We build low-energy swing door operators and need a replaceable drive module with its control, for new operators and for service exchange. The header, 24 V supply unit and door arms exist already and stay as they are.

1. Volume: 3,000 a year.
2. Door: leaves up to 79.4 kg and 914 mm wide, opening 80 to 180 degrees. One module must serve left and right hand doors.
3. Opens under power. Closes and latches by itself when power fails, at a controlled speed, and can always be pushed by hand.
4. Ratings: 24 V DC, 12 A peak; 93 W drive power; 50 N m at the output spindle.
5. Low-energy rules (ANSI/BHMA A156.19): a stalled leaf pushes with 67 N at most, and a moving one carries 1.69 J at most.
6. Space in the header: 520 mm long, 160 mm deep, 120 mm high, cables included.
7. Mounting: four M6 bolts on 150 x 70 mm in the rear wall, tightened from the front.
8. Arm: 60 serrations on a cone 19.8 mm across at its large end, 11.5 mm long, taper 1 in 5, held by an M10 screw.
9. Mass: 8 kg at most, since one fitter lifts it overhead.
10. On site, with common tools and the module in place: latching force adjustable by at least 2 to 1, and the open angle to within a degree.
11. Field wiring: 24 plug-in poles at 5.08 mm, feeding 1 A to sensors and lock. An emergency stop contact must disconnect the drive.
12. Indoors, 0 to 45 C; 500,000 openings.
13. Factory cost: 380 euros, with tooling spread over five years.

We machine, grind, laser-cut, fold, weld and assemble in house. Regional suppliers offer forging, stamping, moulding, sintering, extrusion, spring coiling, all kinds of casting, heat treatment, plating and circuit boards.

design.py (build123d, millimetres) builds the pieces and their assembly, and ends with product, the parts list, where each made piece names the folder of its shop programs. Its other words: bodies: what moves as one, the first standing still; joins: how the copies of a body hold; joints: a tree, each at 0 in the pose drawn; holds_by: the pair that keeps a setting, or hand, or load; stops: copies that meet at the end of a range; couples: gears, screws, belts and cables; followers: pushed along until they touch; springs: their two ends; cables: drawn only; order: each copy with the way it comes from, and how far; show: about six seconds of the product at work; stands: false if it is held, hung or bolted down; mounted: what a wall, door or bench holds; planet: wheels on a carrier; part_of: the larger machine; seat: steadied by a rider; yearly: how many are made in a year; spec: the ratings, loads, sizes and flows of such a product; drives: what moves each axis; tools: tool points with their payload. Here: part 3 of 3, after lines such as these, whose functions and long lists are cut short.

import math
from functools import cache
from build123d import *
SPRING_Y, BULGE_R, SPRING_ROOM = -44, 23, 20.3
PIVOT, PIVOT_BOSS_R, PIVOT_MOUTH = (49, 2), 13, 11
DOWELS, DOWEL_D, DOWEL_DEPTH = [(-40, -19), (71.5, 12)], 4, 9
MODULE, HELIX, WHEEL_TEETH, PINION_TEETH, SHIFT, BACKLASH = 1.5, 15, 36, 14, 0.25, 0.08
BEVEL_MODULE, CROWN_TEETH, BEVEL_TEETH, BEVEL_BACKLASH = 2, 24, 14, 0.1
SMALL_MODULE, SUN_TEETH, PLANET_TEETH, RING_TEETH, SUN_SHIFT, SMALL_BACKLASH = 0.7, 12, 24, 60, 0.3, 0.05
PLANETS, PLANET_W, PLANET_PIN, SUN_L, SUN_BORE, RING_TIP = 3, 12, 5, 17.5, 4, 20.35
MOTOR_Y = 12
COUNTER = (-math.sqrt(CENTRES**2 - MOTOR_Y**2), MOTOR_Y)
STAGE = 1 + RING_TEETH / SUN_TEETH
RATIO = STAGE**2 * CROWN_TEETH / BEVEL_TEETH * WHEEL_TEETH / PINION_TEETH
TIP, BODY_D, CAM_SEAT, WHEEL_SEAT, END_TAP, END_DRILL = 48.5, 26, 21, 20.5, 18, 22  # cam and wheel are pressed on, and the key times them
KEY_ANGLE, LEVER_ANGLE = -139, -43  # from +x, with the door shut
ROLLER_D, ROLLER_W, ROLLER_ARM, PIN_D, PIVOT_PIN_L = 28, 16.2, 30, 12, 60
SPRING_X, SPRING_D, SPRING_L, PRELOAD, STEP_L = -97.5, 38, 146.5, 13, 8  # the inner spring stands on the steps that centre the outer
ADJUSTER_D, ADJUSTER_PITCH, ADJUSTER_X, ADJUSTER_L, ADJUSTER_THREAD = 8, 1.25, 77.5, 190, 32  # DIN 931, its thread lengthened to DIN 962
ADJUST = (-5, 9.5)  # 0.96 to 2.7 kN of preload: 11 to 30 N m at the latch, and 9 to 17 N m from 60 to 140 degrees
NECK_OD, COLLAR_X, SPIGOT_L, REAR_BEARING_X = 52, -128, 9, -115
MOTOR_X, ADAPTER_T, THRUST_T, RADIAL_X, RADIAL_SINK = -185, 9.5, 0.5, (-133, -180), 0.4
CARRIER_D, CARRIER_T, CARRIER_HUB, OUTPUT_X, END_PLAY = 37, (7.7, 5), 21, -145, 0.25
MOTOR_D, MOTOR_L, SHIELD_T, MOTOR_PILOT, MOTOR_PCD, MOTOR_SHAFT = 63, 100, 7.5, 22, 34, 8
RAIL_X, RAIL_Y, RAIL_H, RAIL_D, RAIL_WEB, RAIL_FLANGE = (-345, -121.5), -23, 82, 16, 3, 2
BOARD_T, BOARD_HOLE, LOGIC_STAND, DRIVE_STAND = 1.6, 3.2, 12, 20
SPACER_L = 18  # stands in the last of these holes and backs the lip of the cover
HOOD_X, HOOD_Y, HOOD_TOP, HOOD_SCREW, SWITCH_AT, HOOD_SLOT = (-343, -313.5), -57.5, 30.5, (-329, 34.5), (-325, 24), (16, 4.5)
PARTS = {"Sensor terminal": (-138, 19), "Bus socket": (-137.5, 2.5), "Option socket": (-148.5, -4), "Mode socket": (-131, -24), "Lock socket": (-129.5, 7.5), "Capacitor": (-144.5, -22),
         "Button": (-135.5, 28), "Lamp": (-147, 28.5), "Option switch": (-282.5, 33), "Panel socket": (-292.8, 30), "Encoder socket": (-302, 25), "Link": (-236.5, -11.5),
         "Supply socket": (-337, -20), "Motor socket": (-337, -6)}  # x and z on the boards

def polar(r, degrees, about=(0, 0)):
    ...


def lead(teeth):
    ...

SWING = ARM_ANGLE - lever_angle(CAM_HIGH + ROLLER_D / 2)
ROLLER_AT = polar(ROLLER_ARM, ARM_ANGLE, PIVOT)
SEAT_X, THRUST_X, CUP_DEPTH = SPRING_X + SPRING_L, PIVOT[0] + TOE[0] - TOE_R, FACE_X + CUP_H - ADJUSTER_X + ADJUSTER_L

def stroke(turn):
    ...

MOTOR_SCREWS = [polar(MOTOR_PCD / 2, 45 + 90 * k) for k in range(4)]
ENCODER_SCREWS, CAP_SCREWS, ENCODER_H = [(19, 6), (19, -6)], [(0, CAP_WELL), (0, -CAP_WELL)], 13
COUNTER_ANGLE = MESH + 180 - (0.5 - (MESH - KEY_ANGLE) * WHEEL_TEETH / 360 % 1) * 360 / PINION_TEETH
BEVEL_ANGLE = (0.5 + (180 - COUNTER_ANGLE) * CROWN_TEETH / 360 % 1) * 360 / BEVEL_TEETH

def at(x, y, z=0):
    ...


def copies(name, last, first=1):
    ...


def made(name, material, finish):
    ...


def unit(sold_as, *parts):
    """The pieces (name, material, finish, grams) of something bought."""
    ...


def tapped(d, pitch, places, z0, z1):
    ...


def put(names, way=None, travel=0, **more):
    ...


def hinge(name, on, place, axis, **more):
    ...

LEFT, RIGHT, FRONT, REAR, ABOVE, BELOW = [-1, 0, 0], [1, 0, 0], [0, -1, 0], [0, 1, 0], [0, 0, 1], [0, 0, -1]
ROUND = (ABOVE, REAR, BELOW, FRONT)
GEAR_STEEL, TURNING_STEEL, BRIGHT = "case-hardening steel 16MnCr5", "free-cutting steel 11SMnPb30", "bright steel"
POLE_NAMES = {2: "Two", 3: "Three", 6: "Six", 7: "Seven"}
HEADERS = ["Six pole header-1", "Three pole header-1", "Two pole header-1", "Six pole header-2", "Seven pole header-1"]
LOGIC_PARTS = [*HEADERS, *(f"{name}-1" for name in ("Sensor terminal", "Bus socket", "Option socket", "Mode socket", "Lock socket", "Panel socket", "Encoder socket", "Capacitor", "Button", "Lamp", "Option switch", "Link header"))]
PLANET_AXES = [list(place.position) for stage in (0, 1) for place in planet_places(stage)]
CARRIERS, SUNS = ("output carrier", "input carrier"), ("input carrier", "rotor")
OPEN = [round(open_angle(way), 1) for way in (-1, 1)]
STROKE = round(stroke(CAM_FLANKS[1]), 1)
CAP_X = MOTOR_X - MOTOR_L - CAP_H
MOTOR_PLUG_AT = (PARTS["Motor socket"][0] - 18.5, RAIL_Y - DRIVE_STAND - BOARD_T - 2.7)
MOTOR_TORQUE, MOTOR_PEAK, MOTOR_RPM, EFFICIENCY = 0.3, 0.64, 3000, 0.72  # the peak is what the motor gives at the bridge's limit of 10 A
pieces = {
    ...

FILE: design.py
    **made("Switch cover", "galvanised steel DX51D", "zinc steel"), **made("Logic board", "FR4", "green plastic"), **made("Drive board", "FR4", "green plastic"),
    **{name: {"bought": size, "finish": BRIGHT if "BEARING" in size else "zinc steel"} for name, size in {
        "Long housing screw": "ISO4762 M5x40", "Short housing screw": "ISO4762 M5x35", "End plate screw": "ISO7380 M6x30", "Cap screw": "ISO4762 M3x8",
        "Spindle screw": "ISO4017 M10x16", "Fixed stop screw": "ISO4017 M10x25", "Fixed stop washer": "ISO7089 M10", "Bracket screw": "ISO7045 M3x20", "Flange screw": "ISO10642 M5x16",
        "Shell screw": "ISO10642 M4x8", "Motor screw": "ISO10642 M4x16", "Board screw": "ISO7045 M3x6", "Cover screw": "ISO7045 M3x5",
        "Low standoff": f"STANDOFF M3x{LOGIC_STAND}", "High standoff": f"STANDOFF M3x{DRIVE_STAND}", "Spindle inner ring": "BEARING 6204", "Spindle outer ring": "BEARING 6204",
        "Countershaft inner ring": "BEARING 6000", "Countershaft outer ring": "BEARING 6000", "Pinion inner ring": "BEARING 6202", "Pinion outer ring": "BEARING 6202"}.items()},
    **unit(f"male-female hexagon spacer M3 x {SPACER_L} + 6, 5.5 across flats, brass", ("Spacer", "brass", "brass", 4)), **unit("cable tie 2.5 x 100, nylon, 80 N", ("Cable tie", "PA66", "white plastic", 0.2)),
    **unit("low head socket screw DIN 7984 M8 x 8", ("Grease screw", "steel", "zinc steel", 7)),
    **unit(f"hexagon bolt DIN 931 M8 x {ADJUSTER_L}, grade 8.8, with {ADJUSTER_THREAD} mm of thread and a pin hole to DIN 962", ("Adjusting screw", "steel", "zinc steel", 80)),
    **unit("slotted spring pin ISO 8752 2.5 x 12, heavy duty, 4.38 kN", ("Collar pin", "spring steel", "oiled spring steel", 0.27)),
    **unit("shim ring 20 x 28 x 0.5, steel, DIN 988", ("Spindle shim", "steel strip, cold rolled", "steel", 1.18)), **unit("shim ring 15 x 21 x 0.5, steel, DIN 988", ("Pinion shim", "steel strip, cold rolled", "steel", 0.67)),
    **unit(f"hardened and ground bearing pin {PIN_D} h6 x {PIVOT_PIN_L}, 100Cr6", ("Pivot pin", "hardened steel, 60 HRC", "ground steel", 53)),
    **unit("knurled press-in spacer for circuit boards, plain bore 3.2, 6 x 9, tinned steel", ("Board spacer", "steel", "zinc steel", 1.5)),
    **{name: {"bought": f"hardened dowel pin {d} m6 x {length}, steel, ISO 8734", "material": "hardened steel, 60 HRC", "finish": "ground steel", "grams": round(0.00616 * d * d * length, 1)}
       for name, d, length in (("Dowel", DOWEL_D, 12), ("Planet pin", PLANET_PIN, 16), ("Pilot pin", SUN_BORE, 20))},
    **unit("parallel key DIN6885 A 6 x 6 x 28, steel C45", ("Spindle key", "steel C45", BRIGHT, 7.5)), **unit("parallel key DIN6885 A 5 x 5 x 25, steel C45", ("Bevel key", "steel C45", BRIGHT, 4.7)),
    **unit("parallel key DIN6885 A 5 x 5 x 12, steel C45", ("Key", "steel C45", BRIGHT, 2.1)),
    **unit("shaft circlip DIN 471 14 x 1, groove 13.4 x 1.1", ("Shaft circlip", "spring steel", "blackened spring steel", 0.65)),
    **unit("bore circlip DIN 472 35 x 1.5, groove 37 x 1.6", ("Bore circlip", "spring steel", "blackened spring steel", 3.3)),
    **unit("full-complement needle roller bearing in a drawn cup, bore 12, outside 18, 12 wide, 15 kN static", ("Needle cup", "case-hardened sheet steel", BRIGHT, 5.3), ("Needles", "bearing steel 100Cr6", BRIGHT, 5.2)),
    **unit("full-complement needle roller bearing in a drawn cup, bore 15, outside 21, 16 wide, 27 kN static", ("Roller cup", "case-hardened sheet steel", BRIGHT, 8.2), ("Roller needles", "bearing steel 100Cr6", BRIGHT, 8.8)),
    **unit("permanent-magnet DC motor 63 mm, 24 V, 93 W, 0.3 N m at 3000 rpm, 4.9 A, ball bearings, thermal cut-out, shaft end 4 mm k6", ("Motor stator", "steel", "zinc steel", 540), ("Motor rotor", "steel and copper", "copper", 470),
           ("Motor front shield", "zinc", "aluminium", 120), ("Motor rear shield", "zinc", "aluminium", 140)),
    **unit("magnetic incremental encoder, 5 V, two channels, 32 pulses, bore 8", ("Encoder head", "PBT", "black plastic", 8), ("Encoder ring", "bonded ferrite", "dark grey plastic", 5)),
    **unit("rubber grommet for a 12 mm hole, 12 x 8, 2 mm panel", ("Cap grommet", "rubber", "black rubber", 1)),
    **{name: piece for n, word in POLE_NAMES.items() for name, piece in unit(f"pluggable screw terminal block, {n} poles, 5.08 mm, 250 V, 12 A", (f"{word} pole header", "PA66", "#2f5a3a plastic", 0.4 * n), (f"{word} pole plug", "PA66", "white plastic", 1.6 * n)).items()},
    **unit("screw terminal block, 4 poles, pcb 5.08 mm, 300 V, 10 A", ("Sensor terminal", "PA66", "black plastic", 6)), **unit("keyed pcb socket, 6 poles, 3 mm, 5 A", ("Bus socket", "LCP", "black plastic", 1)),
    **unit("keyed ribbon pcb socket, 6 poles, 2.54 mm, 1 A", ("Option socket", "PA66", "red plastic", 0.6)), **unit("keyed pcb socket, 4 poles, 2.5 mm, 3 A", ("Mode socket", "PA66", "white plastic", 0.5)),
    **unit("keyed pcb socket, 2 poles, 2 mm, 2 A", ("Lock socket", "PA66", "white plastic", 0.2)), **unit("keyed pcb socket, 4 poles, 3 mm, 5 A, second keying", ("Panel socket", "LCP", "black plastic", 0.8)),
    **unit("keyed pcb socket, 4 poles, 3 mm, 5 A", ("Encoder socket", "LCP", "black plastic", 0.8)), **unit("keyed crimp plug, 4 poles, 3 mm, 5 A", ("Encoder plug", "PA66", "white plastic", 1)),
    **unit("keyed right-angle pcb power socket for the 24 V supply, 2 poles, 4.2 mm, 13 A", ("Supply socket", "PA66", "white plastic", 1)), **unit("keyed right-angle pcb power socket, 2 poles, 4.2 mm, 13 A, second keying", ("Motor socket", "PA66", "white plastic", 1)),
    **unit("keyed crimp plug, 2 poles, 4.2 mm, 13 A", ("Motor plug", "PA66", "white plastic", 1.2)), **unit("electrolytic capacitor 680 uF 50 V, 12.5 x 25", ("Capacitor", "aluminium", "#d8d6e2 plastic", 5)),
    **unit("tact switch 6 x 6, 12 V, 50 mA", ("Button", "PA66", "#5f8fd0 plastic", 0.3)), **unit("red LED 3 mm, 2 V, 20 mA", ("Lamp", "epoxy", "red plastic", 0.1)),
    **unit("DIP switch, 3 ways, 24 V, 25 mA", ("Option switch", "PBT", "#e8321e plastic", 0.8)),
    **unit("stacking pin header, 2 x 8 poles, 2 mm, 2 A", ("Link header", "LCP", "black plastic", 0.5)), **unit("stacking pin socket, 2 x 8 poles, 2 mm, 2 A", ("Link socket", "LCP", "black plastic", 0.6)),
    **unit("two-pole changeover pcb slide switch with a detent, 30 V, 4 A, 4 mm throw", ("Direction switch", "zinc steel", "zinc steel", 1.5), ("Direction slider", "pom", "black plastic", 0.3)),
}
pieces["Grease screw"]["threads"] = [{"male": True, "d": 8, "pitch": 1.25, "from": [0, 0, 0], "to": [0, 0, -8]}]
pieces["Spacer"]["threads"] = [{"male": True, "d": 3, "pitch": 0.5, "from": [0, 0, 0], "to": [0, 0, -6]}, *tapped(3, 0.5, [(0, 0)], SPACER_L, SPACER_L - 6)]
pieces["Adjusting screw"]["threads"] = [{"male": True, "d": ADJUSTER_D, "pitch": ADJUSTER_PITCH, "from": [0, 0, ADJUSTER_THREAD - ADJUSTER_L], "to": [0, 0, -ADJUSTER_L]}]
pieces["Motor front shield"]["threads"] = tapped(4, 0.7, MOTOR_SCREWS, 0, SHIELD_T)
pieces["Motor rear shield"]["threads"] = tapped(3, 0.5, ENCODER_SCREWS + CAP_SCREWS, MOTOR_L, MOTOR_L - SHIELD_T)
for name in ("Cable clip", "Cable tie", "Collar pin"):
    pieces[name]["flexible"] = True

product = {
    "name": "Swing door drive module with control",
    "yearly": 3000,
    "part_of": "low-energy swing door operator",
    "stands": False,
    "mounted": ["Lower housing-1", "Upper housing-1"],
    "pieces": pieces,
    "bodies": {
        "frame": ["Lower housing-1"],
        "spindle": ["Spindle-1", "Spindle key-1", "Cam-1", "Wheel-1", "Spindle shim-1", *copies("Spindle inner ring", 2), "Stop lever-1", "Stop washer-1", "Spindle screw-1"],
        "countershaft": ["Countershaft-1", "Bevel key-1", "Bevel wheel-1", "Shaft circlip-1", *copies("Countershaft inner ring", 2)],
        "output carrier": ["Bevel pinion-1", "Pinion shim-1", "Bearing sleeve-1", "Key-1", "Output carrier-1", *copies("Planet pin", 3), *copies("Pinion inner ring", 2)],
        "input carrier": ["Input carrier-1", "Sun-1", "Pilot pin-1", *copies("Planet pin", 6, 4)],
        **{f"planet {k}": [f"Planet-{k}"] for k in range(1, 7)},
        "rotor": ["Motor rotor-1", "Sun-2", "Encoder ring-1"],
        "lever": [*copies("Lever plate", 2), "Lever hub-1", "Roller pin-1", "Roller needles-1", *copies("Needle cup", 2)],
        "roller": ["Roller-1", "Roller cup-1"],
        "adjuster": ["Adjusting screw-1", "Retainer-1", "Stop collar-1", "Collar pin-1"],
        "nut": ["Spring nut-1", "Dowel-3"],
        "seat": ["Spring seat-1"],
        "direction": ["Direction slider-1"],
    },
    "joins": [
        *([name, "Lower housing-1", "press"] for name in (*copies("Dowel", 2), "Pivot pin-1")),
        *([f"{size} inner ring-{k}", shaft, "press"] for size, shaft in (("Spindle", "Spindle-1"), ("Countershaft", "Countershaft-1"), ("Pinion", "Bevel pinion-1")) for k in (1, 2)),
        *([f"{size} outer ring-{k}", half, "press"] for size in ("Spindle", "Countershaft") for k, half in ((1, "Lower housing-1"), (2, "Upper housing-1"))),  # the castings are warmed for these
        *([plate, pin, "press"] for plate in copies("Lever plate", 2) for pin in ("Lever hub-1", "Roller pin-1")),
        ["Cam-1", "Spindle-1", "press"], ["Wheel-1", "Spindle-1", "press"], ["Bevel wheel-1", "Countershaft-1", "press"],  # the bevel wheel goes on warm
        ["Roller cup-1", "Roller-1", "press"], ["Needle cup-1", "Lever hub-1", "press"], ["Needle cup-2", "Lever hub-1", "press"], ["Thrust cup-1", "End plate-1", "press"], ["Dowel-3", "Spring nut-1", "press"],
        ["Retainer-1", "Adjusting screw-1", "glue"], ["Collar pin-1", "Stop collar-1", "press"], ["Collar pin-1", "Adjusting screw-1", "press"],
        ["Output carrier-1", "Bevel pinion-1", "press"], ["Sun-1", "Input carrier-1", "press"], ["Pilot pin-1", "Sun-1", "press"], ["Sun-2", "Motor rotor-1", "press"], ["Encoder ring-1", "Motor rotor-1", "press"],
        *([f"Planet pin-{k}", "Output carrier-1" if k < 4 else "Input carrier-1", "press"] for k in range(1, 7)),
        ["Shaft circlip-1", "Countershaft-1", "snap"], ["Bore circlip-1", "Motor flange-1", "snap"], ["Bore circlip-2", "Motor flange-1", "snap"],
        ["Cable clip-1", "Upper housing-1", "snap"], ["Cable clip-1", "Lower housing-1", "snap"], ["Cap grommet-1", "Motor cap-1", "snap"],
        *([name, "Control rail-1", "press"] for name in (*copies("Low standoff", 5), *copies("High standoff", 4))), *([name, "Logic board-1", "press"] for name in copies("Board spacer", 4)),
        *([name, "Logic board-1", "solder"] for name in LOGIC_PARTS),
        *([name, "Drive board-1", "solder"] for name in ("Link socket-1", "Supply socket-1", "Motor socket-1", "Direction switch-1")),
        *([name.replace("header", "plug"), name, "press"] for name in HEADERS), ["Encoder plug-1", "Encoder socket-1", "press"], ["Motor plug-1", "Motor socket-1", "press"],  # these plugs latch, and come out by hand
    ],

    "joints": [
        hinge("spindle", "frame", at(0, 0), ABOVE, range=OPEN),  # as the stop lever is set here; moved on its serration in steps of 6 degrees it gives a door 80 to 180, and the door frame is the shut stop
        hinge("countershaft", "frame", at(*COUNTER), ABOVE),
        *(hinge(name, "frame", at(x, MOTOR_Y), LEFT) for name, x in (("output carrier", REAR_BEARING_X), ("input carrier", OUTPUT_X), ("rotor", MOTOR_X))),
        *(hinge(f"planet {k + 1}", CARRIERS[k // PLANETS], place, LEFT) for k, place in enumerate(PLANET_AXES)),
        hinge("lever", "frame", at(*PIVOT), BELOW, range=[0, round(SWING, 1)]),  # lever and seat go this far at the tip of the cam, which lies past the stops as they are set here
        hinge("roller", "lever", at(*ROLLER_AT), ABOVE),
        hinge("adjuster", "frame", at(ADJUSTER_X, SPRING_Y), LEFT, range=[360 * mm / ADJUSTER_PITCH for mm in ADJUST]),
        {"name": "nut", "type": "slide", "on": "frame", "moves": "nut", "at": at(SPRING_X, SPRING_Y), "axis": RIGHT, "range": list(ADJUST)},
        {"name": "seat", "type": "slide", "on": "frame", "moves": "seat", "at": at(SEAT_X, SPRING_Y), "axis": LEFT, "range": [0, STROKE]},
        {"name": "direction", "type": "slide", "on": "frame", "moves": "direction", "at": at(SWITCH_AT[0], HOOD_Y + 5, SWITCH_AT[1]), "axis": RIGHT, "range": [0, 4], "holds_by": ["Direction slider-1", "Direction switch-1"]},
    ],
    "stops": [{"joint": "spindle", "at": angle, "between": ["Stop lever-1", "Fixed stop-1"]} for angle in OPEN] + [{"joint": "nut", "at": ADJUST[0], "between": ["Spring nut-1", "Stop collar-1"]}],
    "couples": [
        {"follows": "countershaft", "drive": "spindle", "ratio": -WHEEL_TEETH / PINION_TEETH, "between": ["Countershaft-1", "Wheel-1"]},
        {"follows": "output carrier", "drive": "countershaft", "ratio": -CROWN_TEETH / BEVEL_TEETH, "between": ["Bevel pinion-1", "Bevel wheel-1"]},
        *({"follows": f"planet {k + 1}", "drive": CARRIERS[k // PLANETS], "ratio": -RING_TEETH / PLANET_TEETH, "between": [f"Planet-{k + 1}", "Ring gear-1"], "planet": True} for k in range(2 * PLANETS)),
        *({"follows": SUNS[stage], "drive": CARRIERS[stage], "ratio": STAGE, "between": [f"Sun-{stage + 1}", f"Planet-{PLANETS * stage + 1}"], "planet": True} for stage in (0, 1)),
        {"follows": "nut", "drive": "adjuster", "ratio": ADJUSTER_PITCH / 360, "between": ["Spring nut-1", "Adjusting screw-1"]},
    ],
    "followers": [{"joint": "lever", "between": ["Roller-1", "Cam-1"], "toward": -1}, {"joint": "seat", "between": ["Spring seat-1", "Lever plate-1"], "toward": -1}],
    "springs": [{"copy": name, "from": ["nut", at(SPRING_X + step, SPRING_Y)], "to": ["seat", at(SEAT_X - step, SPRING_Y)]} for name, step in (("Closing spring-1", 0), ("Inner spring-1", STEP_L))],
    "drives": [{"joint": "spindle", "by": ["Motor stator-1", "Motor rotor-1"], "rated": round(MOTOR_TORQUE * RATIO * EFFICIENCY), "peak": round(MOTOR_PEAK * RATIO * EFFICIENCY), "speed": round(6 * MOTOR_RPM / RATIO), "brake": False}],
    "tools": [{"on": "Spindle-1", "at": at(0, 0, -TIP), "payload_kg": 79.4}],  # the door leaf, which the spindle only turns: it hangs on its own hinges
    # Supply: 24 V DC, 12 A peak, from the operator's separate power unit into the supply socket of the drive board; a slow 6.3 A fuse feeds all, and a slow one of 4 A behind it the logic.
    # Motor: H-bridge on the drive board, which limits it to 10 A and reports its current, through the safety relay, motor plug and two 1 mm2 leads. Over 29 V a chopper burns what a pushed door returns.
    # The stop loop on terminals 10 and 11 feeds the relay's coil: when it opens, or the supply fails, the relay takes the motor off the bridge and puts it on the brake,
    # which holds the closing speed to that set on a trimmer, the way that the direction switch picks, and checks a door that is flung open. The processor reads the same switch.
    # Logic: 24 V, 1.3 A over the stacking connector, and 5 V, 0.5 A from a converter on the logic board, for the processor, the CAN bus of sensors and panel (a suppressor array at each of its two sockets), and the encoder (grey cable, four cores).
    # Push plates, safety sensors, fire contact and lock: the terminal row, 24 V, 1 A in all. There is no holding brake and no fan.
    "cables": [
        {"d": 5, "finish": "#c4c0b8 plastic", "through": [
            ["frame", at(MOTOR_X - MOTOR_L - ENCODER_H, MOTOR_Y, 1.4), LEFT], ["frame", at(CAP_X - 4, MOTOR_Y, 1.4), LEFT], ["frame", at(-362, 12, 7), [-1, -0.25, 0.35]], ["frame", at(-378, -5, 16), [-0.1, -1, 0.3]],
            ["frame", at(-360, -53, 24), [0.5, -0.85, 0.1]], ["frame", at(-326, -86, 26), [0.9, -0.45, 0]], ["frame", at(-303, -76, 25), [0.3, 1, 0]],
            ["frame", at(PARTS["Encoder socket"][0], RAIL_Y - LOGIC_STAND - BOARD_T - 24, PARTS["Encoder socket"][1]), REAR]]},
        *({"d": 2.2, "finish": colour, "through": [
            ["frame", at(MOTOR_X - MOTOR_L - 6, MOTOR_Y + 4 * side, -21), LEFT], ["frame", at(CAP_X + 7, MOTOR_Y + 1.2 * side, -2.3), LEFT], ["frame", at(CAP_X - 3, MOTOR_Y + 1.2 * side, -2.3), LEFT],
            ["frame", at(RAIL_X[0] - 3, -12, -11 + 1.5 * side), [-0.7, -1, -0.1]], ["frame", at(MOTOR_PLUG_AT[0] - 7.5, MOTOR_PLUG_AT[1] + 8, -10 + 1.8 * side), FRONT],
            ["frame", at(*MOTOR_PLUG_AT, PARTS["Motor socket"][1] + 2.1 * side), RIGHT]]} for side, colour in ((1, "red plastic"), (-1, "black plastic"))),
    ],
    # The housing, flange, shell, motor, bracket, spindle and stop screws go in with medium thread locker. The gears, cam and needles are packed with grease.
    # The springs are wound on their own screw and go in as a cartridge; the screws of the end plate draw it the last 1.5 mm, and with the door shut let it off no further.
    "order": [
        {"group": "spindle", "steps": [
            put("Spindle-1"), put("Spindle key-1", [*polar(1, KEY_ANGLE), 0], 15), put("Cam-1", BELOW, 60), put("Wheel-1", BELOW, 50), put("Spindle shim-1", BELOW, 30),
            put("Spindle inner ring-1, Spindle outer ring-1", BELOW, 30)]},
        {"group": "countershaft", "steps": [put("Countershaft-1"), put("Bevel key-1", [*polar(1, COUNTER_ANGLE), 0], 15), put("Countershaft inner ring-1, Countershaft outer ring-1", BELOW, 12)]},
        {"group": "hub", "steps": [put("Lever hub-1"), put("Needle cup-1, Needles-1", BELOW, 15), put("Needle cup-2, Needles-2", ABOVE, 15)]},
        {"group": "roller", "steps": [put("Roller-1"), put("Roller cup-1, Roller needles-1", ABOVE, 20)]},
        {"group": "lever", "steps": [put("Lever plate-1"), put("@hub", ABOVE, 20), put("Roller pin-1", ABOVE, 20), put("@roller", ABOVE, 25), put("Lever plate-2", ABOVE, 15)]},
        put("Lower housing-1"), put([*copies("Dowel", 2), "Pivot pin-1"], ABOVE, 35), put("@countershaft", ABOVE, 35), put("@spindle", ABOVE, 85, lead=lead(WHEEL_TEETH), at=at(0, 0)),
        put("@lever", ABOVE, 65), put("Bevel wheel-1", ABOVE, 60), put("Shaft circlip-1", ABOVE, 15),
        put("Countershaft inner ring-2, Countershaft outer ring-2", ABOVE, 12), put("Spindle inner ring-2, Spindle outer ring-2", ABOVE, 30),  # these two go on warm
        put("Upper housing-1", ABOVE, 55), put([*copies("Long housing screw", 3), *copies("Short housing screw", 2)], BELOW, 60), put("Grease screw-1", ABOVE, 15),
        {"group": "end plate", "steps": [put("End plate-1"), put("Thrust cup-1", RIGHT, 15)]},
        {"group": "nut", "steps": [put("Spring nut-1"), put("Dowel-3", REAR, 10)]},
        {"group": "spring", "steps": [
            put("Adjusting screw-1"), put("Retainer-1", LEFT, 195), put("Spring seat-1", LEFT, 170), put("Inner spring-1", LEFT, 160), put("Closing spring-1", LEFT, 165), put("@nut", LEFT, 60),
            put("Stop collar-1", LEFT, 12), put("Collar pin-1", ABOVE, 30)]},
        put("@spring", LEFT, 200), put("@end plate", LEFT, 15), put("Bracket-1", LEFT, 10), put(copies("End plate screw", 2), LEFT, 35),
        {"group": "output carrier", "steps": [put("Output carrier-1"), put(copies("Planet pin", 3), LEFT, 10)]},
        {"group": "pinion", "steps": [put("Bevel pinion-1"), put("Pinion shim-1", LEFT, 85), put("Pinion inner ring-1, Pinion outer ring-1", LEFT, 85), put("Bearing sleeve-1", LEFT, 75)]},
        {"group": "input carrier", "steps": [put("Input carrier-1"), put("Sun-1", RIGHT, 10), put("Pilot pin-1", RIGHT, 15), put(copies("Planet pin", 6, 4), LEFT, 10)]},
        {"group": "gearhead", "steps": [
            put("Motor flange-1"), put("Bore circlip-1", RIGHT, 20), put("Bore circlip-2", LEFT, 30), put("@pinion", RIGHT, 85), put("Pinion inner ring-2, Pinion outer ring-2", LEFT, 35),
            put("Key-1", path=[[0, *polar(4, 90 - BEVEL_ANGLE)], [-20, 0, 0]]), put("@output carrier", LEFT, 25), put("Ring gear-1", LEFT, 35),
            *(put(f"Shell screw-{k + 1}", way, 15) for k, way in enumerate(ROUND)),
            put(copies("Planet", 3), LEFT, 45), put("@input carrier", LEFT, 55), put(copies("Planet", 6, 4), LEFT, 30), put("Thrust washer-1", LEFT, 15)]},
        put("@gearhead", LEFT, 65), put(copies("Flange screw", 4), LEFT, 25),
        {"group": "cap", "steps": [put("Motor cap-1"), put("Cap grommet-1", LEFT, 10), put("Cable tie-1", in_place="tied")]},
        {"group": "motor", "steps": [
            put("Motor stator-1, Motor rotor-1, Motor front shield-1, Motor rear shield-1"), put("Motor adapter-1", RIGHT, 30), put(copies("Motor screw", 4), RIGHT, 25), put("Sun-2", RIGHT, 20),
            put("Encoder ring-1, Encoder head-1", LEFT, 15), put(copies("Cap screw", 2), LEFT, 15), put("@cap", LEFT, 25), put(copies("Cap screw", 4, 3), LEFT, 50)]},
        put("@motor", LEFT, 30),
        *(put(f"Shell screw-{k + 5}", way, 15) for k, way in enumerate(ROUND)),
        {"group": "logic board", "steps": [
            put("Logic board-1"), put(copies("Board spacer", 4), REAR, 10), put([name for name in LOGIC_PARTS if name not in HEADERS], FRONT, 10), *(put([name, name.replace("header", "plug")], FRONT, 30) for name in HEADERS)]},
        {"group": "drive board", "steps": [put("Drive board-1"), put("Link socket-1", REAR, 10), put("Supply socket-1, Motor socket-1", FRONT, 10), put("Direction switch-1, Direction slider-1", FRONT, 10)]},
        {"group": "control", "steps": [
            put("Control rail-1"), put([*copies("Low standoff", 5), *copies("High standoff", 4)], REAR, 25),
            put("@logic board", FRONT, 40), put([*copies("Board screw", 3), "Spacer-1"], FRONT, 30), put("@drive board", FRONT, 40), put(copies("Board screw", 7, 4), FRONT, 30),
            put("Switch cover-1", FRONT, 30), put("Cover screw-3", FRONT, 30), put("Control cover-1", FRONT, 50), put(copies("Cover screw", 2), BELOW, 10)]},
        put("@control", path=[[-6, 0, 0], [0, -50, 0]]), put(copies("Bracket screw", 4), FRONT, 40), put("Motor plug-1", LEFT, 15), put("Encoder plug-1", FRONT, 15),
        put("Stop lever-1", ABOVE, 15), put("Stop washer-1, Fixed stop-1", ABOVE, 15), put("Spindle screw-1, Fixed stop washer-1", ABOVE, 25), put("Fixed stop screw-1", ABOVE, 30), put("Cable clip-1", FRONT, 30),
    ],
    "show": [{"move": {"spindle": 135}, "seconds": 2.5}, {"move": {"spindle": 135}, "seconds": 0.7}, {"move": {"spindle": 0}, "seconds": 2.8}],
    "spec": {
        "grams": 7000,
        "size": [430, 115, None], "volts": 24, "watts": 93,
        "work": [{"drive": "spindle", "by": "motor", "out": "seat", "travel": round(stroke(OPEN[1])), "rated": round(1000 * MOTOR_TORQUE * RATIO * EFFICIENCY)}],  # it winds the spring
        "loads": [{"joint": "spindle", "newton_metres": 50}],
    },
}
